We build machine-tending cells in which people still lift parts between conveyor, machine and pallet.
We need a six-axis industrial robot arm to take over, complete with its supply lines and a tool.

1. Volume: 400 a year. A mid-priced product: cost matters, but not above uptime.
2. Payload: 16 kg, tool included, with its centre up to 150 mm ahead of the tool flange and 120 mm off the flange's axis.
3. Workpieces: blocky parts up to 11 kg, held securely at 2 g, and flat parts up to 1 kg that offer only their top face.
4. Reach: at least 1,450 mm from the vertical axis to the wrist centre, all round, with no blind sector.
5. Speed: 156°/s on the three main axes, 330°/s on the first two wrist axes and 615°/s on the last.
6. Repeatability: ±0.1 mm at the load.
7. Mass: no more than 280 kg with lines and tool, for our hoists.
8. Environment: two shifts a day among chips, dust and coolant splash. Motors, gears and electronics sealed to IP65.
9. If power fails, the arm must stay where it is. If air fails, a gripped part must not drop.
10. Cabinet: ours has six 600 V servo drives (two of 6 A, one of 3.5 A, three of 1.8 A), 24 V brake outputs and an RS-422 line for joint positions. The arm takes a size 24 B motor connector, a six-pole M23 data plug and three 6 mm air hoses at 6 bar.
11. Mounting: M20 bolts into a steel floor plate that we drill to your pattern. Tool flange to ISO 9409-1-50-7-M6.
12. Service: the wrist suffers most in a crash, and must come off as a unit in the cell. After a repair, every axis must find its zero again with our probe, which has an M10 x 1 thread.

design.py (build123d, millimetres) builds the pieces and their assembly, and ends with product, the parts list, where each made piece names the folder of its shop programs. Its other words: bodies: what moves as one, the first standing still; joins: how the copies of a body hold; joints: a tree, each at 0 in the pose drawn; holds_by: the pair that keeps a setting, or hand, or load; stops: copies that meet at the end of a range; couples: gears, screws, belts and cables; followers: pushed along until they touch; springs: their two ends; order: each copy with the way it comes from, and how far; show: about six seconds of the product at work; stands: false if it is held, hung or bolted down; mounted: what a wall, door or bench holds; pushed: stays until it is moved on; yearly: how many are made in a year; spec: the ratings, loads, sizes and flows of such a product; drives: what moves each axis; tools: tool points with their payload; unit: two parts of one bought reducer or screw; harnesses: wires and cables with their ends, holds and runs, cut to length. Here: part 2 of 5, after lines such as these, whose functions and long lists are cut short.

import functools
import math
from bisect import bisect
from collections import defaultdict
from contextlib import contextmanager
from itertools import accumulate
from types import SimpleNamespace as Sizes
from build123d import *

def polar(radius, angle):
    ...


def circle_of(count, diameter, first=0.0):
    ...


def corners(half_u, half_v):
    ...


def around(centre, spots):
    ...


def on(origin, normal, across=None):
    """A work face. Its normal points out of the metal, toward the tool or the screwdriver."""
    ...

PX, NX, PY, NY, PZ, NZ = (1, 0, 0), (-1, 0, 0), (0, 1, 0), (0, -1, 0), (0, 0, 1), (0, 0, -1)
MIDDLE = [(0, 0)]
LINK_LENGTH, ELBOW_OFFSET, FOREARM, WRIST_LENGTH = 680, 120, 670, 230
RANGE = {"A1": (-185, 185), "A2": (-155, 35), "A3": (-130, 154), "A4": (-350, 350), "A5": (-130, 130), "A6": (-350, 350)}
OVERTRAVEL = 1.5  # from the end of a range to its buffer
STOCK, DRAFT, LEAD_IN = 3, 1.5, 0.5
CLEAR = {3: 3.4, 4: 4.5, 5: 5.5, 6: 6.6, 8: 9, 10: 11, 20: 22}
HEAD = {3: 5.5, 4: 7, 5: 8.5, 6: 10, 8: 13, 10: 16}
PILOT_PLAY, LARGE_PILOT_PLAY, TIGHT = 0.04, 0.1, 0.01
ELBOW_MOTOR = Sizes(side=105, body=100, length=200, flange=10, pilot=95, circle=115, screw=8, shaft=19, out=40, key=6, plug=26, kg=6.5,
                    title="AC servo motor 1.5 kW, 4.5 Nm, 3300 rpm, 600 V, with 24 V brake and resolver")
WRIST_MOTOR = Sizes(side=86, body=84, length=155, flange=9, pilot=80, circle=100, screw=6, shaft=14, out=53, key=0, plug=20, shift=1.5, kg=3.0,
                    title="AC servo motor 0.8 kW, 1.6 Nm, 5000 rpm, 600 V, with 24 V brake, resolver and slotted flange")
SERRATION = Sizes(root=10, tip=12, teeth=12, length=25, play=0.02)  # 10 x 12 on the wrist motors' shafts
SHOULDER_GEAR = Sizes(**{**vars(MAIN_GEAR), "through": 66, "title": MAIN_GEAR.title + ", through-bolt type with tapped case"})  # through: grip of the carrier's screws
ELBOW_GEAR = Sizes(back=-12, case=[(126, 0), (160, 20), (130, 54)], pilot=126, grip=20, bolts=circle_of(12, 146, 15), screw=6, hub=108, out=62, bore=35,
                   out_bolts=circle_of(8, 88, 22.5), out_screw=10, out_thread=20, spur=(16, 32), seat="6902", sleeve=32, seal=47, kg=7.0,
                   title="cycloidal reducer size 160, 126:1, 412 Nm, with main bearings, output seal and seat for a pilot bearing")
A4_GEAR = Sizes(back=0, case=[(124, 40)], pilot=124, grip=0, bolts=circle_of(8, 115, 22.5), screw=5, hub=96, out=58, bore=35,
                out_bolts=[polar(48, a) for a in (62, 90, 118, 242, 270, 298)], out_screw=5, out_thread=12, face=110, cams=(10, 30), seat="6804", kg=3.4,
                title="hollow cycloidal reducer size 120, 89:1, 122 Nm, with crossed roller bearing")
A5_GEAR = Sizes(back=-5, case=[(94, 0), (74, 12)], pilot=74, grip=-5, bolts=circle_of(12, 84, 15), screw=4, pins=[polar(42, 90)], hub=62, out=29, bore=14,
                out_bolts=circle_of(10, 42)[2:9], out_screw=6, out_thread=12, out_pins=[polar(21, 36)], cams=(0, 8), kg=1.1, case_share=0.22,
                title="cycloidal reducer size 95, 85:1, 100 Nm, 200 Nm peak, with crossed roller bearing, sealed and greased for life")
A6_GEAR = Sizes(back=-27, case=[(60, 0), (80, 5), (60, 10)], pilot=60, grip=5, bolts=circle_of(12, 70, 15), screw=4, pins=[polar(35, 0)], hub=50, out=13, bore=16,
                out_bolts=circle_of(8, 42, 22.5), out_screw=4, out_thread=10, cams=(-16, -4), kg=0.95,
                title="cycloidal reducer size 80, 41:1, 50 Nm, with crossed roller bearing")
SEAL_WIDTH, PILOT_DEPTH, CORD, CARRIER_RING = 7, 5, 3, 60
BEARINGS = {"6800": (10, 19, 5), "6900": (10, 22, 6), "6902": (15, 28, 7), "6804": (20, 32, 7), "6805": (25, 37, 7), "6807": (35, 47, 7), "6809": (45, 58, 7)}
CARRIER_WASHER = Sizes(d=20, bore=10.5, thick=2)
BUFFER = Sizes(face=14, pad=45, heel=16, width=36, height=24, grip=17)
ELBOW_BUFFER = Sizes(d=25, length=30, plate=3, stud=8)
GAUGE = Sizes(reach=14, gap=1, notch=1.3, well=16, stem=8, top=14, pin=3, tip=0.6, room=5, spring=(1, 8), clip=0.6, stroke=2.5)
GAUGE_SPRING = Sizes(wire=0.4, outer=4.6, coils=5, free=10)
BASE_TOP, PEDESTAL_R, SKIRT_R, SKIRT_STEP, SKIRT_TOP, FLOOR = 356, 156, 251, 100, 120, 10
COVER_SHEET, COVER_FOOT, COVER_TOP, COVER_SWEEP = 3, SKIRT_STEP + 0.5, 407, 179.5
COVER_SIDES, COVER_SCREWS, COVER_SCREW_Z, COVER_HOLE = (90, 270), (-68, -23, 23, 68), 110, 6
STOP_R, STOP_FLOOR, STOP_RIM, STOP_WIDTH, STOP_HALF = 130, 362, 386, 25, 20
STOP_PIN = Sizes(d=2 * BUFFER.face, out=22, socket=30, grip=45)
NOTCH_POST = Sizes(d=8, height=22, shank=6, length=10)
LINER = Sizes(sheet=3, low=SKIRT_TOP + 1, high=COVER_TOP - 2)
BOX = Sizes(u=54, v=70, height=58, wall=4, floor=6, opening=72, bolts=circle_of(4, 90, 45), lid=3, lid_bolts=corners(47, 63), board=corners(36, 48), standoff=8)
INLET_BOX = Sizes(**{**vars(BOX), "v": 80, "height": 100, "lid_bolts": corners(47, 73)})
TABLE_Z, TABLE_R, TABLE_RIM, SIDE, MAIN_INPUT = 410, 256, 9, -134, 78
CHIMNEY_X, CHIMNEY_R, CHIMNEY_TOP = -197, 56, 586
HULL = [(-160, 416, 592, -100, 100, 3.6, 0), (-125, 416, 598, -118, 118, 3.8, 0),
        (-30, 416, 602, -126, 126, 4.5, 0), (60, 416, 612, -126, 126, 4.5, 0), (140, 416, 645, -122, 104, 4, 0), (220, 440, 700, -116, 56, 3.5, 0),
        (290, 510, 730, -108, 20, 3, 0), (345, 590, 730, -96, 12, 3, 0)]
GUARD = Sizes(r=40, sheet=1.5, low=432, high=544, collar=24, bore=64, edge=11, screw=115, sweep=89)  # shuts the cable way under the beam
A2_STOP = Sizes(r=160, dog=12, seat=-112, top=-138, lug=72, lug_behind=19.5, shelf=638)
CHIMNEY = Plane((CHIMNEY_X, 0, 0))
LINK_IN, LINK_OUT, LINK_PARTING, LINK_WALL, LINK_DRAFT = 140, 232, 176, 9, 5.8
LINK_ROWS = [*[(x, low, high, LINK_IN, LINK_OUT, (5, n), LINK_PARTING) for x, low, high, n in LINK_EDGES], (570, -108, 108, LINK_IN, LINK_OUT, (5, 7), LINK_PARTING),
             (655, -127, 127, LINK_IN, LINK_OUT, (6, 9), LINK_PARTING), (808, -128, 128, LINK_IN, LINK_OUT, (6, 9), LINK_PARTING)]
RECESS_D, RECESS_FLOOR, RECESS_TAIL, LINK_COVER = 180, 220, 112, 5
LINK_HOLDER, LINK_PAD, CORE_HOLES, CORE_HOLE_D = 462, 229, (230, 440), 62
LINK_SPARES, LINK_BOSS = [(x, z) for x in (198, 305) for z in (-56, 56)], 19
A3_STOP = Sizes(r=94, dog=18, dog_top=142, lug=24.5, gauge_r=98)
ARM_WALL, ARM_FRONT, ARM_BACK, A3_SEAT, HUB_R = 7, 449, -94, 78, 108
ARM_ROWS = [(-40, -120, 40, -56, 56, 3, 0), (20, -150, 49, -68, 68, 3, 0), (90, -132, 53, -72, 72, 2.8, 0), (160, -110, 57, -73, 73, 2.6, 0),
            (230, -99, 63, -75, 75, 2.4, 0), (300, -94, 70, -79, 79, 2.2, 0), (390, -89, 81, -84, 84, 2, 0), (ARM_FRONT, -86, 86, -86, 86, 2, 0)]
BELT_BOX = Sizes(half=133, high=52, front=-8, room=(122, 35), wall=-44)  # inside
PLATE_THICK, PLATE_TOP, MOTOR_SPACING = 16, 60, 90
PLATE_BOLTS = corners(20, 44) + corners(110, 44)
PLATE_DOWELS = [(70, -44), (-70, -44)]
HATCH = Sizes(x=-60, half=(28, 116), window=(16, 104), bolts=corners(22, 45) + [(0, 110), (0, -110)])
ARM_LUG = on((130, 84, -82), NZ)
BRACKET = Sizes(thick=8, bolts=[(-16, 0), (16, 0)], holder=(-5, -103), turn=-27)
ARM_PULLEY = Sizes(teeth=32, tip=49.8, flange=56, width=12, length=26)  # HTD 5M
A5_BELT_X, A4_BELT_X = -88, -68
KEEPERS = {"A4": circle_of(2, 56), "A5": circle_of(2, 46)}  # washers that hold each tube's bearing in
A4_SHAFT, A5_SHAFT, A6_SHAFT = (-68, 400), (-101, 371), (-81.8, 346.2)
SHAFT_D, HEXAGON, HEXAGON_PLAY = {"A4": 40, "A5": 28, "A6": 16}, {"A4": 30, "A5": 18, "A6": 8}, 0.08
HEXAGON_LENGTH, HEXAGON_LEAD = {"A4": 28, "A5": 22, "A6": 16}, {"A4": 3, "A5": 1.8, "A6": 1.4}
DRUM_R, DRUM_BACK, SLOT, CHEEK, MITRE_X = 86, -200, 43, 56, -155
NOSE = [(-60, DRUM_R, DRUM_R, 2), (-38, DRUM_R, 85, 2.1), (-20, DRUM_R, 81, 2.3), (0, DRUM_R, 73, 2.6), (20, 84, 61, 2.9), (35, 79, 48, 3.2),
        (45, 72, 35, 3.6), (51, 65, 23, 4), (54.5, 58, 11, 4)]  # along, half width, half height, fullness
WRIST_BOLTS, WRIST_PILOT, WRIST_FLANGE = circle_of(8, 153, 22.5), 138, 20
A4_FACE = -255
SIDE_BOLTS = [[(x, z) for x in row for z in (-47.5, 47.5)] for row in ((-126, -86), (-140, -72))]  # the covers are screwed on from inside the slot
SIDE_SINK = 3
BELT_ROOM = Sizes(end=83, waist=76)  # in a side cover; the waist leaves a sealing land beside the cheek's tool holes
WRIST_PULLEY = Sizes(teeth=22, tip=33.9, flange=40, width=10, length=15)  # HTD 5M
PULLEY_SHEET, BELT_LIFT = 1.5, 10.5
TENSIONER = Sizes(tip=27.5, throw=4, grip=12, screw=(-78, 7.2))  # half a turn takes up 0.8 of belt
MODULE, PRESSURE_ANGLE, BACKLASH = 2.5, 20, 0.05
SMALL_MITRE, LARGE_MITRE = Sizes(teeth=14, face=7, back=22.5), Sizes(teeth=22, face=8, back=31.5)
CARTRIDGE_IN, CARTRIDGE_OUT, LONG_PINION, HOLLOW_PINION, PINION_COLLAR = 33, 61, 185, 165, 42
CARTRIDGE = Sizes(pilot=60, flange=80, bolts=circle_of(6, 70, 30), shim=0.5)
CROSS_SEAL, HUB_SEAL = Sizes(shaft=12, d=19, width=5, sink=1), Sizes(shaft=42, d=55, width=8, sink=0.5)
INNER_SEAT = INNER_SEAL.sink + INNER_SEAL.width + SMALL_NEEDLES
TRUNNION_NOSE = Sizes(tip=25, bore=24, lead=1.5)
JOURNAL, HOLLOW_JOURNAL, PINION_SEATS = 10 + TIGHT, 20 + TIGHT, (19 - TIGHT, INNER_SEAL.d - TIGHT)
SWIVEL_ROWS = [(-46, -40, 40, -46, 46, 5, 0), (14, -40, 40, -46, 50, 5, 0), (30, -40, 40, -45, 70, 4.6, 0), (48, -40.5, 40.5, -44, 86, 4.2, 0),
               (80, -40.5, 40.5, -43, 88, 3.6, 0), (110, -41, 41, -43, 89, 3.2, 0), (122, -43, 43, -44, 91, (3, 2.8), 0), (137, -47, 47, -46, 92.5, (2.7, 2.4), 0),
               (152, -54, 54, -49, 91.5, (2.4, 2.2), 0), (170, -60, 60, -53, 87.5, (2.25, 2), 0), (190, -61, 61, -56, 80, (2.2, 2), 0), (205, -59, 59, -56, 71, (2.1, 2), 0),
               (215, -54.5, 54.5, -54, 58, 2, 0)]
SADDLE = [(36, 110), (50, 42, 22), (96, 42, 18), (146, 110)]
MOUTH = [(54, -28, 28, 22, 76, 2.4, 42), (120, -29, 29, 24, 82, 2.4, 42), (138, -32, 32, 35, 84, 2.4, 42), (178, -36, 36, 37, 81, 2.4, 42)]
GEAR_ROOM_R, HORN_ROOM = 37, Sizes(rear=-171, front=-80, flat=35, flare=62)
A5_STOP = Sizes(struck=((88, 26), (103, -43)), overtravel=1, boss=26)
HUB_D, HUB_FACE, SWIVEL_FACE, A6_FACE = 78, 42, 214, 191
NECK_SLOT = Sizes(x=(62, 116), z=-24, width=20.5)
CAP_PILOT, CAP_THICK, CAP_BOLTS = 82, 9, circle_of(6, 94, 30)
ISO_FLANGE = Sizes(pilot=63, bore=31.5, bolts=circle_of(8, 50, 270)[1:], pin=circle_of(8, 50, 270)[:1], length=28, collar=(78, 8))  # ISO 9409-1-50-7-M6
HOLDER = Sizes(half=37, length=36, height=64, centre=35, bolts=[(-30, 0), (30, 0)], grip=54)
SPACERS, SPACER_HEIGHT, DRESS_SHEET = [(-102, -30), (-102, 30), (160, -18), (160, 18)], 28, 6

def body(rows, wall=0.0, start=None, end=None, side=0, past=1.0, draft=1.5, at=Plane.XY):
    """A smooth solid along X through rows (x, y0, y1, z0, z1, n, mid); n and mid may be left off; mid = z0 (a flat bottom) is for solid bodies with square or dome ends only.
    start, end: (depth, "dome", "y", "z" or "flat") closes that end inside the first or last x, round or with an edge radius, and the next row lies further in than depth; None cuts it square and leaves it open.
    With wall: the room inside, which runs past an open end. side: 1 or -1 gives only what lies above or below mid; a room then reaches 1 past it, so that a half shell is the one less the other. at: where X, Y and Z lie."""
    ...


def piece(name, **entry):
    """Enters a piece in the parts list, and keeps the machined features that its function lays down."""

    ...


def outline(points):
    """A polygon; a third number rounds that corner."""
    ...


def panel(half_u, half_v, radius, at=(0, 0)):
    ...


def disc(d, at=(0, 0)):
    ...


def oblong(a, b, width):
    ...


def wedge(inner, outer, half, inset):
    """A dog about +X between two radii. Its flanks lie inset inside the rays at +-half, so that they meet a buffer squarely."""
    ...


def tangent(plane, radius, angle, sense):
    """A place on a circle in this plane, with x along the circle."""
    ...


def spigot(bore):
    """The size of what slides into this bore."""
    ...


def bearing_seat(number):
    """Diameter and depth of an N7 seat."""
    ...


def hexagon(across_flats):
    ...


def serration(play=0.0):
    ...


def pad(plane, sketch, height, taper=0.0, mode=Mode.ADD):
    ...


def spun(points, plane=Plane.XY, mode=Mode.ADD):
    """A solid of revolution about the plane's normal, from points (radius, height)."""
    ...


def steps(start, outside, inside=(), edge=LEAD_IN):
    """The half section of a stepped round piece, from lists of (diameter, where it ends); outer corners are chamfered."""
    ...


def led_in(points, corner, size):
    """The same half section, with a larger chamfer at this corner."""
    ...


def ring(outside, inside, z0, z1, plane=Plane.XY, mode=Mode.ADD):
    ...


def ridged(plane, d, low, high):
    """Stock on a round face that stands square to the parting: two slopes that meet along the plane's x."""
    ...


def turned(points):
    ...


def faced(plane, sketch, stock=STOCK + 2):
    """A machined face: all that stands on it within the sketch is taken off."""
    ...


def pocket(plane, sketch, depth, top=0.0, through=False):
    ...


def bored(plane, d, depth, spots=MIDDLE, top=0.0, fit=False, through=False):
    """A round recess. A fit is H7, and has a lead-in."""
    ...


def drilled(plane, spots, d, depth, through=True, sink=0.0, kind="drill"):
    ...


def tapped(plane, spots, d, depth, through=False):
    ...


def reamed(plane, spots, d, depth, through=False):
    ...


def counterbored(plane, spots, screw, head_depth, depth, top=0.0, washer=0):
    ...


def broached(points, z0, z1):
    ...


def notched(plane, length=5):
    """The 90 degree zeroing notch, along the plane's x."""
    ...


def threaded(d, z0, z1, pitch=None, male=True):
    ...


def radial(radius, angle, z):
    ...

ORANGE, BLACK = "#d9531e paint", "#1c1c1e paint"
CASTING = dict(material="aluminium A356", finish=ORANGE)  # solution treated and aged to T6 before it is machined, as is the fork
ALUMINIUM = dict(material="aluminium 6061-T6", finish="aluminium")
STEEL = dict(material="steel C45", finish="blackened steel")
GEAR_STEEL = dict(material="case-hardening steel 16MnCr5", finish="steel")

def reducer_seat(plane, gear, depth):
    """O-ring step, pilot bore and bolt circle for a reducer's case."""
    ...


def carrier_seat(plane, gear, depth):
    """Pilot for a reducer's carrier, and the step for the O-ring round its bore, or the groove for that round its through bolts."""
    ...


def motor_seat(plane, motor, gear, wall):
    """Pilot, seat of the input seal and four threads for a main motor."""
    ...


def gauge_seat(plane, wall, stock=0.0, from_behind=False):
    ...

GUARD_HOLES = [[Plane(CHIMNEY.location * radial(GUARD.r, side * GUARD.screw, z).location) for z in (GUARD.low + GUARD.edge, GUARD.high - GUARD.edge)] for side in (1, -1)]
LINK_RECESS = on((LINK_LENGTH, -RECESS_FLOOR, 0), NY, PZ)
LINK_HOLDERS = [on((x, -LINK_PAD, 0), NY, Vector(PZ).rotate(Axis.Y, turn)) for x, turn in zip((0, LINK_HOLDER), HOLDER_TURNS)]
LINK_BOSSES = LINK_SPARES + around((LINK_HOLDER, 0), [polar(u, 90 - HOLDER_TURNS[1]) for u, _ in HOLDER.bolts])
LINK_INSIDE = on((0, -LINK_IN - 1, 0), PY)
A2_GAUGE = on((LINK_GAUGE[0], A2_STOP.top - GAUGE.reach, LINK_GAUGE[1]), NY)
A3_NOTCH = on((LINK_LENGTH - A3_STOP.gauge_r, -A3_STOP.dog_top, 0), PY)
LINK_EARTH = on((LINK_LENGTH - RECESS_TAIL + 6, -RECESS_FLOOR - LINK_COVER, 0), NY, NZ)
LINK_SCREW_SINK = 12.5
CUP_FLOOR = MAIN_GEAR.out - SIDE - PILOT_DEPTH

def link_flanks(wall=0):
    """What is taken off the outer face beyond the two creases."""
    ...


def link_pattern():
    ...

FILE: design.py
def link_cores():
    with BuildPart() as hollow:
        add(body([(135, *LINK_ROWS[6][1:]), (170, -111, 111, *LINK_ROWS[6][3:]), *LINK_ROWS[7:9], (535, *LINK_ROWS[8][1:])], LINK_WALL, start=(22, "flat"), end=(22, "flat"), draft=LINK_DRAFT, at=Plane.XZ))
        add(link_flanks(LINK_WALL), mode=Mode.SUBTRACT)
        for spot in LINK_BOSSES:
            pad(on((0, -LINK_OUT, 0), PY), disc(24, spot), LINK_BOSS, 5, Mode.SUBTRACT)
        pad(on((0, -LINK_IN, 0), NY), panel(34, 38, 10, (A2_STOP.r - 4, 0)), 24, 5, Mode.SUBTRACT)  # backs the dog
        for x in CORE_HOLES:
            spun([(0, -20), (CORE_HOLE_D / 2 - 2, -20), (CORE_HOLE_D / 2 - 5, 35), (0, 35)], on((x, -LINK_IN, 0), PY))
    cups = []
    for x, radius in ((0, 114), (LINK_LENGTH, 109)):
        floor = on((x, -CUP_FLOOR, 0), PY)
        with BuildPart() as cup:
            spun([(0, 0), (radius, 0, 10), (radius + 2.5, 80), (0, 80)], floor)
            if x:  # dog that meets the A3 buffers
                pad(floor.rotated((0, 180, 0)), wedge(A3_STOP.r - 10, 130, A3_STOP.dog, BUFFER.face - 1), CUP_FLOOR - A3_STOP.dog_top + 1, DRAFT, Mode.SUBTRACT)
        cups.append(cup.part)
    return [hollow.part, *cups]


@piece("Link arm", **CASTING)
def make_link_arm():
    with BuildPart() as p:
        add(link_pattern())
        add(link_cores(), mode=Mode.SUBTRACT)
        shoulder, elbow = (on((x, -CUP_FLOOR, 0), PY) for x in (0, LINK_LENGTH))
        carrier_seat(shoulder, SHOULDER_GEAR, PILOT_DEPTH)
        tapped(shoulder.offset(-PILOT_DEPTH), SHOULDER_GEAR.out_bolts, 10, 27)
        carrier_seat(elbow, ELBOW_GEAR, PILOT_DEPTH)
        bored(LINK_RECESS, RECESS_D, 0, top=LINK_OUT - RECESS_FLOOR + 2)
        counterbored(LINK_RECESS, ELBOW_GEAR.out_bolts, 10, LINK_SCREW_SINK, RECESS_FLOOR - CUP_FLOOR - PILOT_DEPTH, washer=CARRIER_WASHER.d)
        tapped(LINK_RECESS, HOLDER.bolts, 6, 14)
        faced(LINK_RECESS.offset(LINK_COVER), outline([(-76, 46, 11), (0, RECESS_TAIL + 34, 22), (76, 46, 11), (0, 0, 11)]), 10)
        for seat in LINK_HOLDERS:
            faced(seat, panel(HOLDER.half + 4, HOLDER.length / 2 + 4, 11), 4)
        tapped(LINK_HOLDERS[0], HOLDER.bolts, 6, 13)
        tapped(LINK_HOLDERS[1], HOLDER.bolts, 6, LINK_BOSS, through=True)
        tapped(LINK_EARTH, MIDDLE, 5, 10)
        tapped(on((0, -LINK_OUT - 0.5, 0), NY), LINK_SPARES, 8, LINK_BOSS + 1, through=True)
        drilled(on((0, -LINK_IN, 0), PY), LINK_SPARES, CLEAR[6], 22)  # for the fixture's screws
        bored(LINK_INSIDE, CORE_HOLE_D + 10, 0, [(x, 0) for x in CORE_HOLES], top=2)
        bored(LINK_INSIDE, CORE_HOLE_D, 12, [(x, 0) for x in CORE_HOLES], fit=True, through=True)
        gauge_seat(A2_GAUGE, 12, LINK_OUT + A2_GAUGE.origin.Y, from_behind=True)
        faced(A3_NOTCH, oblong((0, -24), (0, 24), 12), 2)
        notched(A3_NOTCH)
    return p.part


# ======== Arm ========

A3_CASE = on((0, SIDE, -ELBOW_OFFSET), NY)
A3_MOTOR = on((0, A3_SEAT, -ELBOW_OFFSET), PY)
A3_LUG_ANGLE = sum(RANGE["A3"]) / 2
A3_LUG_HALF = 180 - (RANGE["A3"][1] - RANGE["A3"][0]) / 2 - OVERTRAVEL - A3_STOP.dog
A3_LUG_INSET = ELBOW_BUFFER.length - BUFFER.face
A3_FLANKS = [tangent(A3_CASE, A3_STOP.r, A3_LUG_ANGLE + way * A3_LUG_HALF, way) for way in (1, -1)]
A3_BUFFERS = [Plane(flank.location * on((-A3_LUG_INSET, 0, 17), PX).location) for flank in A3_FLANKS]
ARM_REAR, ARM_NOSE = on((ARM_BACK, 0, 0), NX), on((ARM_FRONT, 0, 0), PX)
HATCH_FACE = on((HATCH.x, 0, BELT_BOX.high - 1), PZ)
ARM_PAD = on((0, 0, PLATE_TOP), PZ)
A3_GAUGE = on((0, GAUGE.reach - A3_STOP.dog_top, -ELBOW_OFFSET - A3_STOP.gauge_r), PY)
A3_PLUGS = [on((0, -60, -ELBOW_OFFSET - 74), NZ), on((-74, -60, -ELBOW_OFFSET), NX)]
ARM_TIE, ARM_EARTH = on((0, -20, -ELBOW_OFFSET - 74), NZ), on((232, 0, -97.5), NZ)


def arm_pattern():
    with BuildPart() as p:
        add(body(ARM_ROWS, at=Plane.XZ))
        ridged(on(ARM_NOSE.origin, PX, PZ), 2 * DRUM_R - 4, 2, 4)
        elbow = on((0, 0, -ELBOW_OFFSET), NY)
        spun([(0, -A3_SEAT - STOCK), (75, -A3_SEAT - STOCK), (77, 0), (75, -SIDE - 22, 5), (HUB_R + 1, -SIDE - 22, 3), (HUB_R, STOCK - SIDE), (0, STOCK - SIDE)], elbow)
        pad(A3_CASE.rotated((0, -A3_LUG_ANGLE, 0)), wedge(83, 106, A3_LUG_HALF, A3_LUG_INSET - 2), A3_STOP.lug, DRAFT)  # carries both A3 buffers
        back = ARM_BACK - STOCK - 3
        section = outline([(back, -BELT_BOX.high - 3), (BELT_BOX.front, -BELT_BOX.high - 3, 22), (BELT_BOX.front, BELT_BOX.high + 3, 22), (back, BELT_BOX.high + 3)])
        for side in (NY, PY):
            pad(on((0, 0, 0), side), section, BELT_BOX.half, 1.2)
        x, y = SPACERS[-1]
        for side in (1, -1):
            pad(on((x, 0, PLATE_TOP - 9), (0, side, 0)), panel(15, 12, 2), y + 14, 2)
        pad(on((ARM_LUG.origin.X, 0, ARM_LUG.origin.Z + 10), PY), panel(30, 15, 5), ARM_LUG.origin.Y + 13, 2)
    return p.part


def arm_cores():
    elbow = on((0, 0, -ELBOW_OFFSET), NY)
    with BuildPart() as tube:
        add(body([(-38, *ARM_ROWS[0][1:]), *ARM_ROWS[1:7], (ARM_FRONT - 17, *ARM_ROWS[6][1:])], ARM_WALL, start=(14, "flat"), end=(14, "flat"), at=Plane.XZ))
        ring(146, 0, -100, 100, elbow, Mode.SUBTRACT)
        pad(ARM_PAD.offset(-22), panel(12, SPACERS[-1][1] + 11, 8, (SPACERS[-1][0], 0)), 22, mode=Mode.SUBTRACT)
        ring(WRIST_PILOT - 2 * STOCK, 0, -40, 70, ARM_NOSE)
        ring(38, 0, -70, 0, ARM_REAR)
        pad(ARM_REAR.offset(ARM_BACK - BELT_BOX.wall + 2), panel(*BELT_BOX.room, 20), BELT_BOX.wall - ARM_BACK + 6)
        for side in (1, -1):
            pad(ARM_REAR.offset(ARM_BACK - BELT_BOX.front + 10), panel(24, 30, 14, (94 * side, 0)), 40)
    with BuildPart() as chamber:
        spun([(0, 32 - A3_SEAT), (64, 32 - A3_SEAT, 8), (65, -SIDE - 30, 4), (ELBOW_GEAR.pilot / 2 - STOCK, -SIDE - 22), (57.5, 50 - SIDE), (0, 50 - SIDE)], elbow)
        spun([(0, -15), (8, -15), (12, -7), (0, -7)], ARM_TIE, Mode.SUBTRACT)  # a boss that keeps this thread out of the oil
    return [tube.part, chamber.part]


@piece("Arm housing", **CASTING)
def make_arm_housing():
    with BuildPart() as p:
        add(arm_pattern())
        add(arm_cores(), mode=Mode.SUBTRACT)
        for flank, seat in zip(A3_FLANKS, A3_BUFFERS):
            faced(flank, panel(26, 27, 10.5, (26 - A3_LUG_INSET, 0)), A3_STOP.lug + 5)
            tapped(seat, MIDDLE, 6, ELBOW_BUFFER.stud + 1.5)
        bored(A3_CASE, ELBOW_GEAR.case[1][0] + 3, 0, top=STOCK)
        reducer_seat(A3_CASE, ELBOW_GEAR, 13)
        faced(A3_MOTOR, panel(57, 57, 11), STOCK)
        motor_seat(A3_MOTOR, ELBOW_MOTOR, ELBOW_GEAR, 32)
        gauge_seat(A3_GAUGE, 9, 17)
        faced(ARM_REAR, panel(BELT_BOX.half + 14, BELT_BOX.high + 14, 26), 7)
        tapped(ARM_REAR, PLATE_BOLTS, 6, 13)
        reamed(ARM_REAR, [(u, -v) for u, v in PLATE_DOWELS], 6, 8)
        wall = on((BELT_BOX.wall, 0, 0), NX)
        bored(wall, 69, 0, top=2)
        bored(wall, *bearing_seat("6807"), fit=True)
        tapped(wall, KEEPERS["A4"], 4, 8.5)
        bored(wall.offset(-7), 43, 12, through=True)
        faced(ARM_NOSE, disc(2 * DRUM_R + 8), 7)
        bored(ARM_NOSE, WRIST_PILOT, 32, fit=True, through=True)
        tapped(ARM_NOSE, WRIST_BOLTS, 6, 15)
        faced(HATCH_FACE, panel(HATCH.half[0] + 12, BELT_BOX.half + 14, 11, (-8, 0)))
        pocket(HATCH_FACE, panel(*HATCH.window, 11), 18)
        tapped(HATCH_FACE, HATCH.bolts, 4, 8.5)
        faced(ARM_PAD, panel(22, 40, 11, (SPACERS[-1][0], 0)), STOCK + 1)
        tapped(ARM_PAD, SPACERS[2:], 6, 15)
        faced(ARM_LUG, panel(42, 19, 11, (0, -6)), 6)
        tapped(ARM_LUG, BRACKET.bolts, 6, 14)
        for plug in A3_PLUGS:
            bored(plug, 18, 0, top=4)
            tapped(plug, MIDDLE, 10, 11, through=True)
        bored(ARM_TIE, 30, 0, top=4)
        tapped(ARM_TIE, MIDDLE, 5, 8)
        bored(ARM_EARTH, 18, 0, top=4)
        tapped(ARM_EARTH, MIDDLE, 5, 7, through=True)
    return p.part


# ======== Wrist castings ========

FORK_REAR = on((DRUM_BACK, 0, 0), NX)
CHEEKS = [on((0, CHEEK, 0), PY), on((0, -CHEEK, 0), NY)]
A5_PINS, A5_OUT_PINS = ([(u, -v) for u, v in pins] for pins in (A5_GEAR.pins, A5_GEAR.out_pins))
FORK_SCREW_SEAT = on((DRUM_BACK + 19, 0, 0), PX)
A4_GAUGE_R = 76
A4_GAUGE = on((ARM_FRONT + WRIST_FLANGE - FOREARM + GAUGE.reach, 0, -A4_GAUGE_R), PX)
A5_NOTCH = on((-46, HUB_FACE, 53), PY, (-46, 0, 53))
A5_GAUGE = A5_NOTCH.offset(GAUGE.reach)
A5_BUFFERS = [Plane(Rot(0, end + way * A5_STOP.overtravel, 0) * on((x, 0, z - way * ELBOW_BUFFER.length), (0, 0, way)).location)
              for end, (x, z), way in zip(RANGE["A5"], A5_STOP.struck, (-1, 1))]
# Every gear room of the wrist has a plug to fill it and one to drain it
FORK_PLUGS = [on((MITRE_X, y, 0), out).offset(GEAR_ROOM_R + 2) for y, out in ((-24, PX), (0, NZ))]
HUB_PLUGS, HEAD_PLUGS = [on((0, 0, 48), PZ), on((0, 0, -47), NZ)], [on((153, 57, 0), PY), on((153, 0, -52), NZ)]
PLUG_SINK = 2.5
SWIVEL_FRONT = on((SWIVEL_FACE, 0, 0), PX)
A5_CARRIER, SWIVEL_WALL = on((0, CHEEK - A5_GEAR.out, 0), PY), on((0, CHEEK - A5_GEAR.out - 6, 0), NY)
SWIVEL_REAR = on((-40, 0, 0), NX)
HUB_SHOULDER = on((0, BEARINGS["6809"][2] - HUB_FACE, 0), NY)
A6_CASE = on((A6_FACE, 0, 0), PX)
A6_NOTCH = radial(ISO_FLANGE.collar[0] / 2, 0, ISO_FLANGE.collar[1] / 2 - ISO_FLANGE.length)
A6_GAUGE = on((WRIST_LENGTH + A6_NOTCH.origin.Z, A6_NOTCH.origin.X + GAUGE.reach, 0), PY)


def drum(back):
    """The wrist's skin, from which the fork and its covers are cut."""
    with BuildPart() as p:
        add(body([(x, -high, high, -wide, wide, n, 0) for x, wide, high, n in [(back - 1, *NOSE[0][1:]), *NOSE]], at=Plane.XZ))
        for x in (back - 20, NOSE[-1][0] + 19.8):  # draft on both ends
            for side in (NY, PY):
                pad(on((x, 0, 0), side), panel(20, 100, 0), 100, -DRAFT, Mode.SUBTRACT)
    return p.part


def fork_pattern():
    with BuildPart() as p:
        add(drum(DRUM_BACK - STOCK - 1))
        Box(600, 2 * (CHEEK + 2), 300, mode=Mode.INTERSECT)
    return p.part


def fork_cores():
    with BuildPart() as slot:
        with BuildSketch(Plane.XZ):
            Polygon((-209, 120), (HORN_ROOM.rear, HORN_ROOM.flat), (MITRE_X - 4, HORN_ROOM.flat), (MITRE_X - 4, -28), (-200, -120), (90, -120), (90, 120), align=None)
            with Locations((MITRE_X, 0)):
                Circle(GEAR_ROOM_R, mode=Mode.SUBTRACT)
            with Locations((MITRE_X, HORN_ROOM.flat)):
                Rectangle(28, 5, align=(Align.CENTER, Align.MIN))
        extrude(amount=SLOT, both=True)
        flank = [(SLOT, HORN_ROOM.flare), (SLOT + 8, DRUM_R)]
        pad(on((HORN_ROOM.rear, 0, 0), PX), outline(flank + [(-y, z) for y, z in flank[::-1]]), HORN_ROOM.front - HORN_ROOM.rear)
        for seat in A5_BUFFERS:
            pad(-seat, disc(A5_STOP.boss), 50, -DRAFT, Mode.SUBTRACT)
    with BuildPart() as gear_room:
        ring(CARTRIDGE.pilot - 2 * STOCK, 0, -80, 80, on((MITRE_X, 0, 0), PY))
    return [slot.part, gear_room.part]


@piece("Fork", material="aluminium A356", finish=BLACK)
def make_fork():
    with BuildPart() as p:
        add(fork_pattern())
        add(fork_cores(), mode=Mode.SUBTRACT)
        for cheek, unit, bolts in zip(CHEEKS, (A5_GEAR, CARTRIDGE), SIDE_BOLTS):
            faced(cheek, panel(142, 80, 26, (-75, 0)), 2)
            bored(cheek, unit.pilot, CHEEK - SLOT, fit=True, through=True)
            bored(cheek, CARTRIDGE.pilot, CHEEK, [(MITRE_X, 0)], fit=True, through=True)
            tapped(cheek, unit.bolts, 4, CHEEK - SLOT, through=True)
            tapped(cheek, around((MITRE_X, 0), CARTRIDGE.bolts), 4, 8.5)
            drilled(cheek, bolts, CLEAR[4], CHEEK - SLOT)
            bored(-cheek.offset(SLOT - CHEEK), 11, SIDE_SINK, bolts, top=CHEEK + SLOT)  # sunk through the other cheek
            tapped(cheek, [TENSIONER.screw], 5, 9.5)
        reamed(CHEEKS[0], A5_PINS, 4, 8)
        gauge_seat(A5_GAUGE, CHEEK - SLOT)
        gauge_seat(A4_GAUGE, A4_GAUGE.origin.X - DRUM_BACK, 12)
        for plug in FORK_PLUGS:
            tapped(plug, MIDDLE, 10, 10, through=True)
        for seat in A5_BUFFERS:
            tapped(seat, MIDDLE, 6, ELBOW_BUFFER.stud + 0.5)
        faced(FORK_REAR, disc(2 * DRUM_R + 8))
        pilot = A4_FACE + A4_GEAR.out - DRUM_BACK
        bored(FORK_REAR, A4_GEAR.face, pilot, fit=True)
        bored(FORK_REAR.offset(-pilot), 62, 28)
        drilled(FORK_REAR.offset(-pilot), A4_GEAR.out_bolts, CLEAR[5], 18)
        bored(FORK_REAR, 12, 30, WRIST_BOLTS[1:3] + WRIST_BOLTS[5:7])  # ways for the screws of the wrist's flange
        bored(FORK_SCREW_SEAT, 10, 0, A4_GEAR.out_bolts, top=26)
    return p.part


def side_cover_core():
    with BuildPart() as room:
        pad(CHEEKS[0].offset(-4), oblong((MITRE_X, 0), (0, 0), BELT_ROOM.waist), 36, 2)
        pad(CHEEKS[0].offset(-4), disc(BELT_ROOM.end, (MITRE_X, 0)), 36, 2)
        spun([(0, -210), (DRUM_R - 4.5, -210), (DRUM_R - 4.5, DRUM_R - 4, DRUM_R - 6), (0, DRUM_R - 4)], on((0, 0, 0), PX, PZ), Mode.INTERSECT)
        flange = A5_GEAR.case[0][0] / 2
        spun([(0, -4), (flange + 2, -4), (flange + 1.5, 6), (flange - 1, 11), (0, 11)], CHEEKS[0])
        pad(on((0, CHEEK - 2, 0), NY), oblong((MITRE_X, 0), (0, 0), 84), 20, 5)
        pad(on((0, CHEEK - 2, 0), NY), disc(A5_GEAR.case[0][0] + 5), 20, 5)
    return room.part


def side_cover_pattern():
    with BuildPart() as p:
        add(drum(DRUM_BACK - 1.5))
        pad(CHEEKS[0].offset(-2), panel(300, 100, 0), 50, mode=Mode.INTERSECT)
    return p.part


def side_cover(bolts):
    add(side_cover_pattern())
    add(side_cover_core(), mode=Mode.SUBTRACT)
    joint = on((0, CHEEK, 0), NY)
    faced(joint, panel(142, 82, 26, (-75, 0)), 2)
    tapped(joint, bolts, 4, 8.5)


@piece("Wrist cover", material="aluminium A356", finish=BLACK)
def make_wrist_cover():
    with BuildPart() as p:
        side_cover(SIDE_BOLTS[1])
    return p.part


@piece("Gauge side cover", material="aluminium A356", finish=BLACK)
def make_gauge_side_cover():
    """The same casting, with a way to the A5 gauge"""
    with BuildPart() as p:
        side_cover(SIDE_BOLTS[0])
        bored(A5_GAUGE.offset(20), GAUGE.well, 20, through=True)
    return p.part


def swivel_pattern():
    with BuildPart() as p:
        add(body(SWIVEL_ROWS, start=(46, "y")))
        pad(on((0, 70, 0), NY), outline(SADDLE), 140, mode=Mode.SUBTRACT)
        ring(HUB_D, 0, -HUB_FACE, HUB_FACE, on((0, 0, 0), PY))
        for side in (1, -1):
            ridged(on((0, side * HUB_FACE, 0), (0, side, 0)), HUB_D, 2, STOCK)
        pad(Plane.XY, panel(15, 6.5, 3, (A5_NOTCH.origin.X + 6, HUB_FACE - 2.5)), A5_NOTCH.origin.Z + 7, DRAFT)  # land for the A5 gauge
        ridged(SWIVEL_FRONT, 104, 2, 3.5)
    return p.part

def swivel_cores():
    with BuildPart() as head:
        ring(A6_GEAR.pilot - 2 * STOCK, 0, -52, 80, A6_CASE)
        ridged(A6_CASE.offset(80), A6_GEAR.pilot - 2 * STOCK, 1, 2)
    with BuildPart() as hub:
        ring(48, 0, STOCK, 110, SWIVEL_WALL)
        ridged(SWIVEL_WALL.offset(110), 48, 1, 2)
    with BuildPart() as mouth:
        add(body(MOUTH, start=(24, "dome"), end=(24, "dome")))
        x, z = A5_STOP.struck[0]
        pad(on((x, 0, z), NZ), disc(A5_STOP.boss), 8, -20, Mode.SUBTRACT)
    return [head.part, hub.part, mouth.part]


@piece("Swivel", **CASTING)
def make_swivel():
    with BuildPart() as p:
        add(swivel_pattern())
        add(swivel_cores(), mode=Mode.SUBTRACT)
        driven, idle = on((0, HUB_FACE, 0), PY), on((0, -HUB_FACE, 0), NY)
        faced(driven, disc(180), STOCK + 2)
        notched(A5_NOTCH)
        bored(driven, A5_GEAR.hub, HUB_FACE - CHEEK + A5_GEAR.out, fit=True)
        faced(idle, disc(HUB_D + 6), STOCK)
        bored(idle, *bearing_seat("6809"), fit=True)
        bored(idle.offset(-7), 54, HUB_FACE + SWIVEL_WALL.origin.Y - 7)
        bored(HUB_SHOULDER, HUB_SEAL.d, HUB_SEAL.sink + HUB_SEAL.width, fit=True)
        drilled(A5_CARRIER, A5_GEAR.out_bolts, CLEAR[A5_GEAR.out_screw], 6)
        reamed(A5_CARRIER, A5_OUT_PINS, 6, 6, through=True)
        for side in (driven, idle):
            pocket(side, oblong(*[(x, NECK_SLOT.z * side.y_dir.Z) for x in NECK_SLOT.x], NECK_SLOT.width), HUB_FACE, through=True)
        faced(SWIVEL_FRONT, disc(124), 6)
        bored(SWIVEL_FRONT, CAP_PILOT, SWIVEL_FACE - A6_FACE, fit=True)
        bored(A6_CASE, A6_GEAR.pilot, 2 - A6_GEAR.back, fit=True)
        tapped(A6_CASE, A6_GEAR.bolts, 4, 12.5)
        reamed(A6_CASE, A6_GEAR.pins, 4, 8)
        tapped(SWIVEL_FRONT, CAP_BOLTS, 4, 9)
        drilled(A6_CASE.offset(A6_GEAR.back - 2), MIDDLE, 19, A6_FACE + A6_GEAR.back - CARTRIDGE_IN - 5)
        bored(SWIVEL_REAR, 48, 0, top=7)
        bored(SWIVEL_REAR, 42, 7, fit=True)
        bored(SWIVEL_REAR.offset(-7), 40, 33 + CARTRIDGE_IN)
        bored(on((CARTRIDGE_IN, 0, 0), NX), *bearing_seat("6900"), fit=True)
        faced(A6_GAUGE, oblong((0, 0), (GAUGE.well, 0), GAUGE.well + 1), 9)
        gauge_seat(A6_GAUGE, A6_GAUGE.origin.Y - CAP_PILOT / 2 + 0.5)
        for plug in HUB_PLUGS:
            tapped(plug, MIDDLE, 10, 22, through=True)
        bored(HEAD_PLUGS[0], 14, PLUG_SINK, top=2)
        for plug in HEAD_PLUGS:
            tapped(plug, MIDDLE, 10, 15)
            drilled(plug, MIDDLE, 8.5, 32)
    return p.part


def box_pattern(box):
    with BuildPart() as p:
        pad(on((0, 0, box.height + 2), NZ), panel(box.u, box.v, 7), box.height + 4, 1.2)
    return p.part


def box_core(box):
    u, v = box.u - box.wall, box.v - box.wall
    half = [(u, v - 15, 8), (u - 15, v, 8), (15 - u, v, 8), (-u, v - 15, 8)]
    with BuildPart() as p:
        for side, depth in ((NZ, box.height + 2 - box.floor), (PZ, 25)):
            pad(on((0, 0, box.height + 2), side), outline(half + [(-a, -b, r) for a, b, r in half]), depth, DRAFT)
    return p.part


def cast_box(box):
    with BuildPart() as p:
        add(box_pattern(box))
        add(box_core(box), mode=Mode.SUBTRACT)
        sole, rim = on((0, 0, 0), NZ), on((0, 0, box.height), PZ)
        faced(sole, panel(box.u + 10, box.v + 10, 26), 2)
        bored(sole, box.opening, box.floor, through=True)
        drilled(sole, box.bolts, CLEAR[5], box.floor)
        faced(rim, panel(box.u + 10, box.v + 10, 26), 2)
        tapped(rim, box.lid_bolts, 4, 10)
    return p.part


@piece("Junction box", material="aluminium A356", finish=BLACK)
def make_junction_box():
    return cast_box(BOX)


@piece("Connector box", material="aluminium A356", finish=BLACK)
def make_connector_box():
    return cast_box(INLET_BOX)


# ======== Covers, stops and plates ========


@piece("Base cover", material="aluminium 5052-H32", finish=BLACK)
def make_base_cover():
    with BuildPart() as p:
        with BuildSketch(Plane.XZ.rotated((0, 0, -COVER_SWEEP / 2))):
            with Locations((SKIRT_R, COVER_FOOT)):
                Rectangle(COVER_SHEET, COVER_TOP - COVER_FOOT, align=Align.MIN)
        revolve(axis=Axis.Z, revolution_arc=COVER_SWEEP)
        for angle in COVER_SCREWS:
            drilled(radial(SKIRT_R + COVER_SHEET, angle, COVER_SCREW_Z), MIDDLE, COVER_HOLE, COVER_SHEET + 1)
    return p.part


@piece("Glide liner", material="PET", finish="black plastic")
def make_glide_liner():
    """Lines a base cover, so that the A1 loop rolls on plastic"""
    with BuildPart() as p:
        with BuildSketch(Plane.XZ.rotated((0, 0, -COVER_SWEEP / 2))):
            with Locations((SKIRT_R - LINER.sheet, LINER.low)):
                Rectangle(LINER.sheet, LINER.high - LINER.low, align=Align.MIN)
        revolve(axis=Axis.Z, revolution_arc=COVER_SWEEP)
    return p.part


GUARD_LEG = HULL[0][0] - CHIMNEY_X


@piece("Cable guard", material="aluminium 5052-H32", finish=BLACK)
def make_cable_guard():
    foot, height = CHIMNEY.offset(GUARD.low), GUARD.high - GUARD.low
    with BuildPart() as p:
        pad(foot, oblong((0, 0), (2 * GUARD_LEG, 0), 2 * (GUARD.r + GUARD.sheet)), height)
        pad(foot, oblong((0, 0), (2 * GUARD_LEG, 0), 2 * GUARD.r), height, mode=Mode.SUBTRACT)
        split(bisect_by=on((HULL[0][0], 0, 0), NX))
        split(bisect_by=Plane(CHIMNEY.origin, z_dir=(*polar(1, GUARD.sweep), 0)))
        for hole in GUARD_HOLES[0]:
            drilled(hole.offset(GUARD.sheet), MIDDLE, COVER_HOLE, GUARD.sheet + 1)
    return p.part


@piece("Trailing stop", **STEEL)
def make_trailing_stop():
    """The stop pin carries it along its groove to either buffer, so that A1 turns more than once round."""
    with BuildPart() as p:
        pad(Plane.XY.rotated((0, 0, 180)), wedge(STOP_R - 20, STOP_R + 25, STOP_HALF, BUFFER.face), TABLE_Z - STOP_FLOOR - 0.5)
        ring(2 * STOP_R + STOP_WIDTH - 0.2, 2 * STOP_R - STOP_WIDTH + 0.2, 0, TABLE_Z - STOP_FLOOR, mode=Mode.INTERSECT)
    return p.part


@piece("Stop pin", material="alloy steel 42CrMo4", finish="blackened steel")
def make_stop_pin():
    """Its socket takes the blow; the screw only keeps it in."""
    with BuildPart() as p:
        turned(steps(-STOP_PIN.socket, [(spigot(STOP_PIN.d), STOP_PIN.out)], [(CLEAR[6], STOP_PIN.grip - STOP_PIN.socket), (HEAD[6] + 1, STOP_PIN.out)]))
    return p.part


@piece("Notch post", material="stainless steel 303", finish="stainless steel")
def make_notch_post():
    """Carries the A1 zeroing notch beside the path of the stop pin."""
    with BuildPart() as p:
        turned(steps(-NOTCH_POST.height - NOTCH_POST.length, [(NOTCH_POST.shank + 3 * TIGHT, -NOTCH_POST.height), (NOTCH_POST.d, 0)], edge=0.3))
        notched(Plane.XY, NOTCH_POST.d + 1)
    return p.part


@piece("Gauge cartridge", material="stainless steel 303", finish="stainless steel")
def make_gauge_cartridge():
    """Guides the feeler pin; the zeroing probe or a dial gauge screws onto its M10 x 1 thread."""
    stem, top, guide, room = -GAUGE.stem, GAUGE.top, GAUGE.pin / 2 + 0.025, GAUGE.room / 2
    with BuildPart() as p:
        turned([(guide, stem), (3.2, stem), (4, stem + 0.8), (4, -2), (3.1, -2), (3.1, 0), (6, 0), (6, 3), (4.3, 3), (4.3, 5), (5, 5), (5, top - 0.7), (4.3, top),
                (room, top), (room, GAUGE.spring[0]), (guide, GAUGE.spring[0])])
        threaded(8, stem, -2)
        threaded(10, 5, top, 1)
        broached(hexagon(GAUGE.room + 0.06), top - 3.5, top)
    return p.part


@piece("Feeler pin", material="stainless steel 303", finish="stainless steel")
def make_feeler_pin():
    """Its spring keeps it clear; the probe presses it onto the land, and reads where it sinks deepest into the notch."""
    tip, r, head, groove = GAUGE.gap - GAUGE.reach, GAUGE.pin / 2, GAUGE.room / 2 - 0.1, -GAUGE.stem - GAUGE.clip - 0.05
    stop, seat = GAUGE.spring[0] + GAUGE.stroke, GAUGE.spring[1]
    with BuildPart() as p:
        turned([(0, tip), (GAUGE.tip / 2, tip), (r, tip + 2), (r, groove), (1.15, groove), (1.15, -GAUGE.stem), (r, -GAUGE.stem),
                (r, stop), (r + 0.3, stop), (r + 0.3, seat), (head, seat), (head, seat + 1.7), (head - 0.3, seat + 2), (0, seat + 2)])
    return p.part


@piece("Feeler spring", material="stainless steel 304", finish="stainless steel")
def make_feeler_spring():
    """Drawn as the tube that its coils fill"""
    with BuildPart() as p:
        ring(GAUGE_SPRING.outer, GAUGE_SPRING.outer - 2 * GAUGE_SPRING.wire, 0, GAUGE.spring[1] - GAUGE.spring[0])
    return p.part


@piece("Link cover", material="aluminium 5052-H32", finish=ORANGE)
def make_link_cover():
    with BuildPart() as p:
        pad(Plane.XY, disc(RECESS_D - 1), LINK_COVER)
        drilled(Plane.XY.offset(LINK_COVER), HOLDER.bolts, CLEAR[6], LINK_COVER, sink=13.44)
    return p.part


@piece("Belt cover", material="aluminium 5052-H32", finish=ORANGE)
def make_belt_cover():
    with BuildPart() as p:
        pad(Plane.XY, panel(*HATCH.half, 10), BOX.lid)
        drilled(Plane.XY.offset(BOX.lid), HATCH.bolts, CLEAR[4], BOX.lid)
    return p.part


@piece("Converter lid", material="aluminium 5052-H32", finish=BLACK)
def make_converter_lid():
    with BuildPart() as p:
        pad(Plane.XY, panel(BOX.u, BOX.v, 7), BOX.lid)
        drilled(Plane.XY.offset(BOX.lid), BOX.lid_bolts, CLEAR[4], BOX.lid)
        drilled(Plane.XY.offset(BOX.lid), BOX.board, 4.2, BOX.lid)
    return p.part


# The motor socket has the cut-out and the holes of housing size 24 B, and one module for each motor
PANEL = Sizes(thick=5, motor=(-19, 0), window=(17.5, 54), motor_bolts=corners(16, 65), module=14.65, data=(24, 24), data_bolts=corners(11, 11),
              air=[(24, -48), (24, -27), (24, -6)], earth=(24, 56))


@piece("Connector plate", material="aluminium 5052-H32", finish=BLACK)
def make_connector_plate():
    with BuildPart() as p:
        pad(Plane.XY, panel(INLET_BOX.u, INLET_BOX.v, 7), PANEL.thick)
        top = Plane.XY.offset(PANEL.thick)
        pocket(top, panel(*PANEL.window, 3, PANEL.motor), PANEL.thick, through=True)
        drilled(top, [PANEL.data], 20, PANEL.thick)
        drilled(top, INLET_BOX.lid_bolts, CLEAR[4], PANEL.thick)
        tapped(top, around(PANEL.motor, PANEL.motor_bolts), 4, PANEL.thick, through=True)
        tapped(top, around(PANEL.data, PANEL.data_bolts), 3, PANEL.thick, through=True)
        tapped(top, PANEL.air, 10, PANEL.thick, through=True)
        tapped(top, [PANEL.earth], 5, PANEL.thick, through=True)
    return p.part


# ======== Wrist drive in the arm ========

WRIST_MOTORS = on((ARM_BACK - PLATE_THICK, 0, 0), NX)
MOTOR_SPOTS = {"A4": (-MOTOR_SPACING, 0), "A5": (MOTOR_SPACING, 0), "A6": (0, 0)}
SET_SCREW_Z, FRONT_HUB = 17.5, Sizes(d=22, length=7, screw=-3.5)
TOOTH_GAP = Sizes(depth=2.16, root=1.56, tip=0.48, flank=7)  # for HTD 5M belts; root and tip are radii
KEY = Sizes(width=3, length=10, floor=3.2, at=68.5, sink=1.5)  # DIN 6885 A 3 x 3 x 10; sink: its seat in the wall of a tube
KEY_SHAPE = oblong(*circle_of(2, KEY.length - KEY.width), KEY.width)
TUBE_SEAT, TUBE_KEY_Z = 31, 16.5


@piece("Motor plate", material="aluminium 6061-T6", finish=ORANGE)
def make_motor_plate():
    with BuildPart() as p:
        front = on((ARM_BACK, 0, 0), PX)
        half, high = BELT_BOX.half, BELT_BOX.high
        pad(front.offset(-PLATE_THICK), outline([(half, -high, 4), (half, high, 4), (45, PLATE_TOP), (-45, PLATE_TOP), (-half, high, 4), (-half, -high, 4)]), PLATE_THICK)
        belted = [MOTOR_SPOTS["A4"], MOTOR_SPOTS["A5"]]
        bored(WRIST_MOTORS, WRIST_MOTOR.pilot, 4, fit=True)
        for y, _ in belted:  # these motors slide inward to take their belts, and outward to tension them
            pocket(WRIST_MOTORS, oblong((y - WRIST_MOTOR.shift, 0), (y + WRIST_MOTOR.shift, 0), WRIST_MOTOR.pilot + 0.1), 4)
        bored(WRIST_MOTORS.offset(-4), ARM_PULLEY.flange + 2 * WRIST_MOTOR.shift + 2, PLATE_THICK - 4, belted, through=True)
        bored(WRIST_MOTORS.offset(-4), 33, 6)
        counterbored(WRIST_MOTORS, PLATE_BOLTS, 6, 7, PLATE_THICK)
        tapped(WRIST_MOTORS, [s for spot in MOTOR_SPOTS.values() for s in around(spot, circle_of(4, WRIST_MOTOR.circle, 45))], 6, PLATE_THICK, through=True)
        bored(front, *bearing_seat("6805"), fit=True)
        tapped(front, KEEPERS["A5"], 4, 8)
        reamed(front, PLATE_DOWELS[:1], 6, 6)
        pocket(front, oblong(*around(PLATE_DOWELS[1], circle_of(2, 2)), 6.04), 6)  # the second dowel only clocks it
        tapped(ARM_PAD, SPACERS[:2], 6, 13)
    return p.part


def toothed_rim(size):
    apex = size.tip / 2 - TOOTH_GAP.depth + TOOTH_GAP.root - TOOTH_GAP.root / math.sin(math.radians(TOOTH_GAP.flank))
    gap = outline([(apex, 0, TOOTH_GAP.root), *around((apex, 0), [polar(size.flange / 2 - apex, side * TOOTH_GAP.flank) for side in (-1, 1)])])
    with BuildSketch() as rim:
        Circle(size.tip / 2)
        with PolarLocations(0, size.teeth):
            add(gap, mode=Mode.SUBTRACT)
        fillet(rim.vertices().sort_by_distance((0, 0, 0))[-2 * size.teeth:], TOOTH_GAP.tip)
    return rim.sketch.face()


def pulley_teeth(size):
    with BuildSketch(mode=Mode.PRIVATE) as waste:
        Circle(size.flange)
        add(toothed_rim(size), mode=Mode.SUBTRACT)
    pad(Plane.XY, waste.sketch, size.width, mode=Mode.SUBTRACT)


def key_seat(plane):
    faced(plane, KEY_SHAPE, 2)


def keyway(top, z0, z1):
    broached([(0, -KEY.width / 2), (top, -KEY.width / 2), (top, KEY.width / 2), (0, KEY.width / 2)], z0, z1)


def shaft_pulley(bore, start, behind, ahead):
    """Pressed onto its tube over a key. behind, ahead: its hubs."""
    size, end = ARM_PULLEY, ahead[-1][1]
    turned(steps(start, [*behind, (size.tip, size.width), (size.flange, size.width + 2), *ahead], [(bore - TIGHT, end)], 0.3))
    pulley_teeth(size)
    keyway(bore / 2 + KEY.width - KEY.sink + 0.1, start, end)


@piece("A4 shaft pulley", **STEEL)
def make_a4_shaft_pulley():
    """Its hub stays 2 clear of the washers that hold the bearing in."""
    bore, end = BEARINGS["6807"][0], BELT_BOX.wall - A4_BELT_X
    with BuildPart() as p:
        shaft_pulley(bore, 0, [], [(46, end - 3), (bore + 3, end)])
        tapped(radial(23, 0, SET_SCREW_Z), MIDDLE, 4, 6, through=True)
    return p.part


@piece("A5 shaft pulley", **STEEL)
def make_a5_shaft_pulley():
    """Shut in between the tube's shoulder and the bearing."""
    bore = BEARINGS["6805"][0]
    with BuildPart() as p:
        shaft_pulley(bore, ARM_BACK - A5_BELT_X, [(bore + 3, 0)], [(40, A5_SHAFT[0] + TUBE_SEAT - A5_BELT_X)])
    return p.part


@piece("A5 motor pulley", **STEEL)
def make_a5_motor_pulley():
    size, end = ARM_PULLEY, ARM_PULLEY.width + 2
    shoulder = A5_BELT_X + size.width - (WRIST_MOTORS.origin.X + WRIST_MOTOR.out - SERRATION.length)
    with BuildPart() as p:
        turned(steps(-FRONT_HUB.length, [(FRONT_HUB.d, 0), (size.tip, size.width), (size.flange, end)], [(SERRATION.root, shoulder), (WRIST_MOTOR.shaft + 0.02, end)], 0.3))
        pulley_teeth(size)
        broached(serration(SERRATION.play), -FRONT_HUB.length, end)
        tapped(radial(FRONT_HUB.d / 2, 0, FRONT_HUB.screw), MIDDLE, 4, 6, through=True)
    return p.part


@piece("Motor pulley", **STEEL)
def make_motor_pulley():
    size = ARM_PULLEY
    with BuildPart() as p:
        turned(steps(0, [(size.tip, size.width), (size.flange, size.width + 2), (28, size.length)], [(SERRATION.root, size.length)], 0.3))
        pulley_teeth(size)
        broached(serration(SERRATION.play), 0, size.length)
        tapped(radial(14, 0, SET_SCREW_Z), MIDDLE, 4, 10, through=True)
    return p.part


def drive_tube(axis, ends, seat):
    length, bore = ends[1] - ends[0], HEXAGON[axis]
    with BuildPart() as p:
        turned(led_in(steps(0, [(seat + TIGHT, TUBE_SEAT), (SHAFT_D[axis], length)], [(bore, length)]), (bore / 2, length), HEXAGON_LEAD[axis]))
        broached(hexagon(bore + HEXAGON_PLAY), length - HEXAGON_LENGTH[axis] - 1, length)
        key_seat(radial(seat / 2 - KEY.sink, 90, TUBE_KEY_Z))
    return p.part


@piece("A4 shaft", **STEEL)
def make_a4_shaft():
    return drive_tube("A4", A4_SHAFT, BEARINGS["6807"][0])


@piece("A5 shaft", **STEEL)
def make_a5_shaft():
    return drive_tube("A5", A5_SHAFT, BEARINGS["6805"][0])


@piece("A6 shaft", **STEEL)
def make_a6_shaft():
    length = A6_SHAFT[1] - A6_SHAFT[0]
    with BuildPart() as p:
        section = steps(0, [(SHAFT_D["A6"], length)], [(SERRATION.root, SERRATION.length + 5), (0, length - 21), (HEXAGON["A6"], length)])
        turned(led_in(section, (HEXAGON["A6"] / 2, length), HEXAGON_LEAD["A6"]))
        broached(serration(SERRATION.play), 0, SERRATION.length + 0.5)
        broached(hexagon(HEXAGON["A6"] + HEXAGON_PLAY), length - HEXAGON_LENGTH["A6"] - 0.5, length)
    return p.part


# ======== Wrist gearing ========

HOUSING_FLOOR, HOUSING_WALL = A4_FACE + FOREARM - ARM_FRONT, 12
HOUSING_REAR, INPUT_SEAL = HOUSING_FLOOR - HOUSING_WALL, 47
HOUSING_PLUGS = [radial(DRUM_R, angle, 9) for angle in (90, 270)]
A4_NOTCH = on((0, -A4_GAUGE_R, WRIST_FLANGE), PZ, PY)
A4_INPUT_END = -HOUSING_WALL - 2 - HEXAGON_LENGTH["A4"]
PULLEY_END = CARTRIDGE_OUT + WRIST_PULLEY.length
CROSS_SEAL_BACK = CARTRIDGE_OUT - BEARINGS["6900"][2] - CROSS_SEAL.sink


@piece("Wrist housing", material="aluminium 6061-T6", finish=ORANGE)
def make_wrist_housing():
    """Shuts the A4 reducer's room, with a lip seal on the carrier and one on the input."""
    with BuildPart() as p:
        section = steps(HOUSING_REAR, [(spigot(WRIST_PILOT), 0), (2 * DRUM_R, WRIST_FLANGE)],
                        [(INPUT_SEAL, HOUSING_REAR + SEAL_WIDTH), (42, HOUSING_FLOOR - 2), (100, HOUSING_FLOOR), (A4_GEAR.pilot, WRIST_FLANGE - 8), (130, WRIST_FLANGE)])
        turned(led_in(section, (spigot(WRIST_PILOT) / 2, HOUSING_REAR), 3))
        counterbored(Plane.XY.offset(WRIST_FLANGE), WRIST_BOLTS, 6, 7, WRIST_FLANGE)
        notched(A4_NOTCH)
        drilled(on((0, 0, HOUSING_REAR), NZ), A4_GEAR.bolts, CLEAR[5], HOUSING_WALL)
        for plug in HOUSING_PLUGS:
            tapped(plug, MIDDLE, 10, 13.5)
            drilled(plug, MIDDLE, 4, DRUM_R - A4_GEAR.pilot / 2 + 0.5)
    return p.part


def mitre_point(size, height, scale=1.0):
    """Radius and distance from the apex of a point that stands so many modules over the pitch cone."""
    pitch, rise = MODULE * size.teeth / 2, MODULE * height * math.sqrt(0.5)
    return scale * (pitch + rise), scale * (pitch - rise)


def mitre_toe(size):
    return mitre_point(size, 1, 1 - size.face / (MODULE * size.teeth * math.sqrt(0.5)))


def involute(cone):
    """How far round the axis a spherical involute has come at this cone angle."""
    base = math.asin(math.sqrt(0.5) * math.cos(math.radians(PRESSURE_ANGLE)))
    return math.acos(math.cos(cone) / math.cos(base)) / math.sin(base) - math.acos(math.tan(base) / math.tan(cone)) if cone > base else 0


def mitre_gap(size):
    """A tooth gap at the heel, in the plane that touches the back cone."""
    flank = []
    for height in (-1.25, -0.85, -0.45, -0.15, 0.2, 0.55, 0.9, 1.3):
        r, z = mitre_point(size, height)
        half = (math.pi + BACKLASH / MODULE) / (2 * size.teeth) + involute(math.atan2(r, z)) - involute(math.pi / 4)
        ray = Vector(r * math.cos(half), r * math.sin(half), z)
        flank.append(ray * (MODULE * size.teeth / (ray.X + ray.Z)))
    other = [Vector(p.X, -p.Y, p.Z) for p in flank]
    return Wire([Edge.make_spline(flank), Edge.make_line(flank[-1], other[-1]), Edge.make_spline(other[::-1]), Edge.make_line(other[0], flank[0])])


def mitre_gear(size, shaft, inside=(), lead=0.3):
    """A mitre gear on its shaft, with the apex at the origin. Hardened, then lapped with its mate and kept with it."""
    toe, heel, gap = mitre_toe(size), mitre_point(size, 1, 0.99), mitre_gap(size)
    rim = [toe, heel, (heel[0], heel[1] + 0.35), (heel[0] - size.back + heel[1] + 0.35, size.back)]
    section = led_in(steps(toe[1], [(200, size.back), *shaft], inside, 0.3), (shaft[-1][0] / 2, shaft[-1][1]), lead)
    first, last = [k for k, point in enumerate(section) if point[0] > 90][::3]
    with BuildPart() as p:
        turned(section[:first] + rim + section[last + 1:])
        with PolarLocations(0, size.teeth):
            add(Solid.make_loft([gap.scale(0.45, about=(0, 0, 0)), gap.scale(1.12, about=(0, 0, 0))], ruled=True), mode=Mode.SUBTRACT)
    return p.part


def cross_gear(size):
    end = PULLEY_END - 0.3
    with BuildPart() as p:
        add(mitre_gear(size, [(12.8, CARTRIDGE_IN), (JOURNAL, end)]))
        key_seat(radial(KEY.floor, 0, KEY.at))
        tapped(Plane.XY.offset(end), MIDDLE, 4, 8)
    return p.part


def hexagon_end(axis, end):
    across_flats, length = HEXAGON[axis], HEXAGON_LENGTH[axis]
    with BuildSketch(mode=Mode.PRIVATE) as waste:
        Circle(across_flats)
        add(outline(hexagon(across_flats)), mode=Mode.SUBTRACT)
    pad(Plane.XY.offset(end - length), waste.sketch, length, mode=Mode.SUBTRACT)


@piece("Small cross gear", **GEAR_STEEL)
def make_small_cross_gear():
    return cross_gear(SMALL_MITRE)


@piece("Large cross gear", **GEAR_STEEL)
def make_large_cross_gear():
    return cross_gear(LARGE_MITRE)


@piece("Long pinion", **GEAR_STEEL)
def make_long_pinion():
    with BuildPart() as p:
        add(mitre_gear(SMALL_MITRE, [(12.8, CARTRIDGE_IN), (JOURNAL, LONG_PINION)], lead=HEXAGON_LEAD["A6"]))
        hexagon_end("A6", LONG_PINION)
    return p.part


@piece("Hollow pinion", **GEAR_STEEL)
def make_hollow_pinion():
    with BuildPart() as p:
        add(mitre_gear(LARGE_MITRE, [(26, 40), (23.5, PINION_COLLAR), (HOLLOW_JOURNAL, HOLLOW_PINION)],
                       [(42, 24), (20, CARTRIDGE_IN), (PINION_SEATS[0], CARTRIDGE_IN + 5), (15, 40), (12, HOLLOW_PINION - INNER_SEAT), (PINION_SEATS[1], HOLLOW_PINION)], HEXAGON_LEAD["A5"]))
        hexagon_end("A5", HOLLOW_PINION)
    return p.part


def cartridge(nose, tip=CARTRIDGE_IN, mouth=(), lead=LEAD_IN):
    seat, width = bearing_seat("6900")
    bore = [*mouth, (seat, CARTRIDGE_IN + width), (CROSS_SEAL.d - 1, CROSS_SEAL_BACK - CROSS_SEAL.width), (CROSS_SEAL.d, CARTRIDGE_OUT - width), (seat, CARTRIDGE_OUT)]
    with BuildPart() as p:
        section = steps(tip, [*nose, (spigot(CARTRIDGE.pilot), CHEEK + CARTRIDGE.shim), (CARTRIDGE.flange, CARTRIDGE_OUT)], bore)
        turned(led_in(section, (nose[0][0] / 2, tip), lead))
        drilled(Plane.XY.offset(CARTRIDGE_OUT), CARTRIDGE.bolts, CLEAR[4], CARTRIDGE_OUT - CHEEK)
    return p.part


@piece("Bearing cartridge", **ALUMINIUM)
def make_bearing_cartridge():
    return cartridge([(40, 40)])


@piece("Trunnion", material="aluminium 7075-T6", finish="aluminium")
def make_trunnion():
    """Carries the swivel's bearing; the hub's seal runs on its hard anodised nose."""
    nose = [(HUB_SEAL.shaft, -HUB_SHOULDER.origin.Y), (BEARINGS["6809"][0] + TIGHT, HUB_FACE), (48.5, SLOT + 0.5)]
    return cartridge(nose, TRUNNION_NOSE.tip, [(TRUNNION_NOSE.bore, CARTRIDGE_IN)], TRUNNION_NOSE.lead)


@piece("Bearing spacer", **STEEL)
def make_bearing_spacer():
    """Between the inner rings of a cross shaft, so that the pulley's screw clamps the rings and not the balls. The seal runs on it, and sealant shuts its bore."""
    with BuildPart() as p:
        turned(steps(CARTRIDGE_IN + BEARINGS["6900"][2], *[[(d, CARTRIDGE_OUT - BEARINGS["6900"][2])] for d in (CROSS_SEAL.shaft, 10.1)], 0.2))
    return p.part


@piece("Mesh shim", material="stainless steel 304", finish="stainless steel")
def make_mesh_shim():
    """Under a cartridge's flange. Its thickness is chosen at assembly, to set the backlash of that pair of mitres."""
    with BuildPart() as p:
        pad(Plane.XY, disc(CARTRIDGE.flange), CARTRIDGE.shim)
        drilled(Plane.XY.offset(CARTRIDGE.shim), MIDDLE, CARTRIDGE.pilot + 0.4, CARTRIDGE.shim)
        drilled(Plane.XY.offset(CARTRIDGE.shim), CARTRIDGE.bolts, CLEAR[4], CARTRIDGE.shim)
    return p.part


@piece("Wrist pulley", **ALUMINIUM)
def make_wrist_pulley():
    size = WRIST_PULLEY
    with BuildPart() as p:
        turned(steps(0, [(size.tip, size.width), (size.flange, size.width + 2), (20, size.length - 1), (14.4, size.length)], [(10.04, size.length)], 0.3))
        pulley_teeth(size)
        keyway(6.3, 0, size.length)
    return p.part


@piece("Pulley flange", material="steel DC01", finish="blackened steel")
def make_pulley_flange():
    """Clamps a wrist pulley and keeps its belt on."""
    with BuildPart() as p:
        pad(Plane.XY, disc(WRIST_PULLEY.flange), PULLEY_SHEET)
        drilled(Plane.XY.offset(PULLEY_SHEET), MIDDLE, CLEAR[4], PULLEY_SHEET)
    return p.part
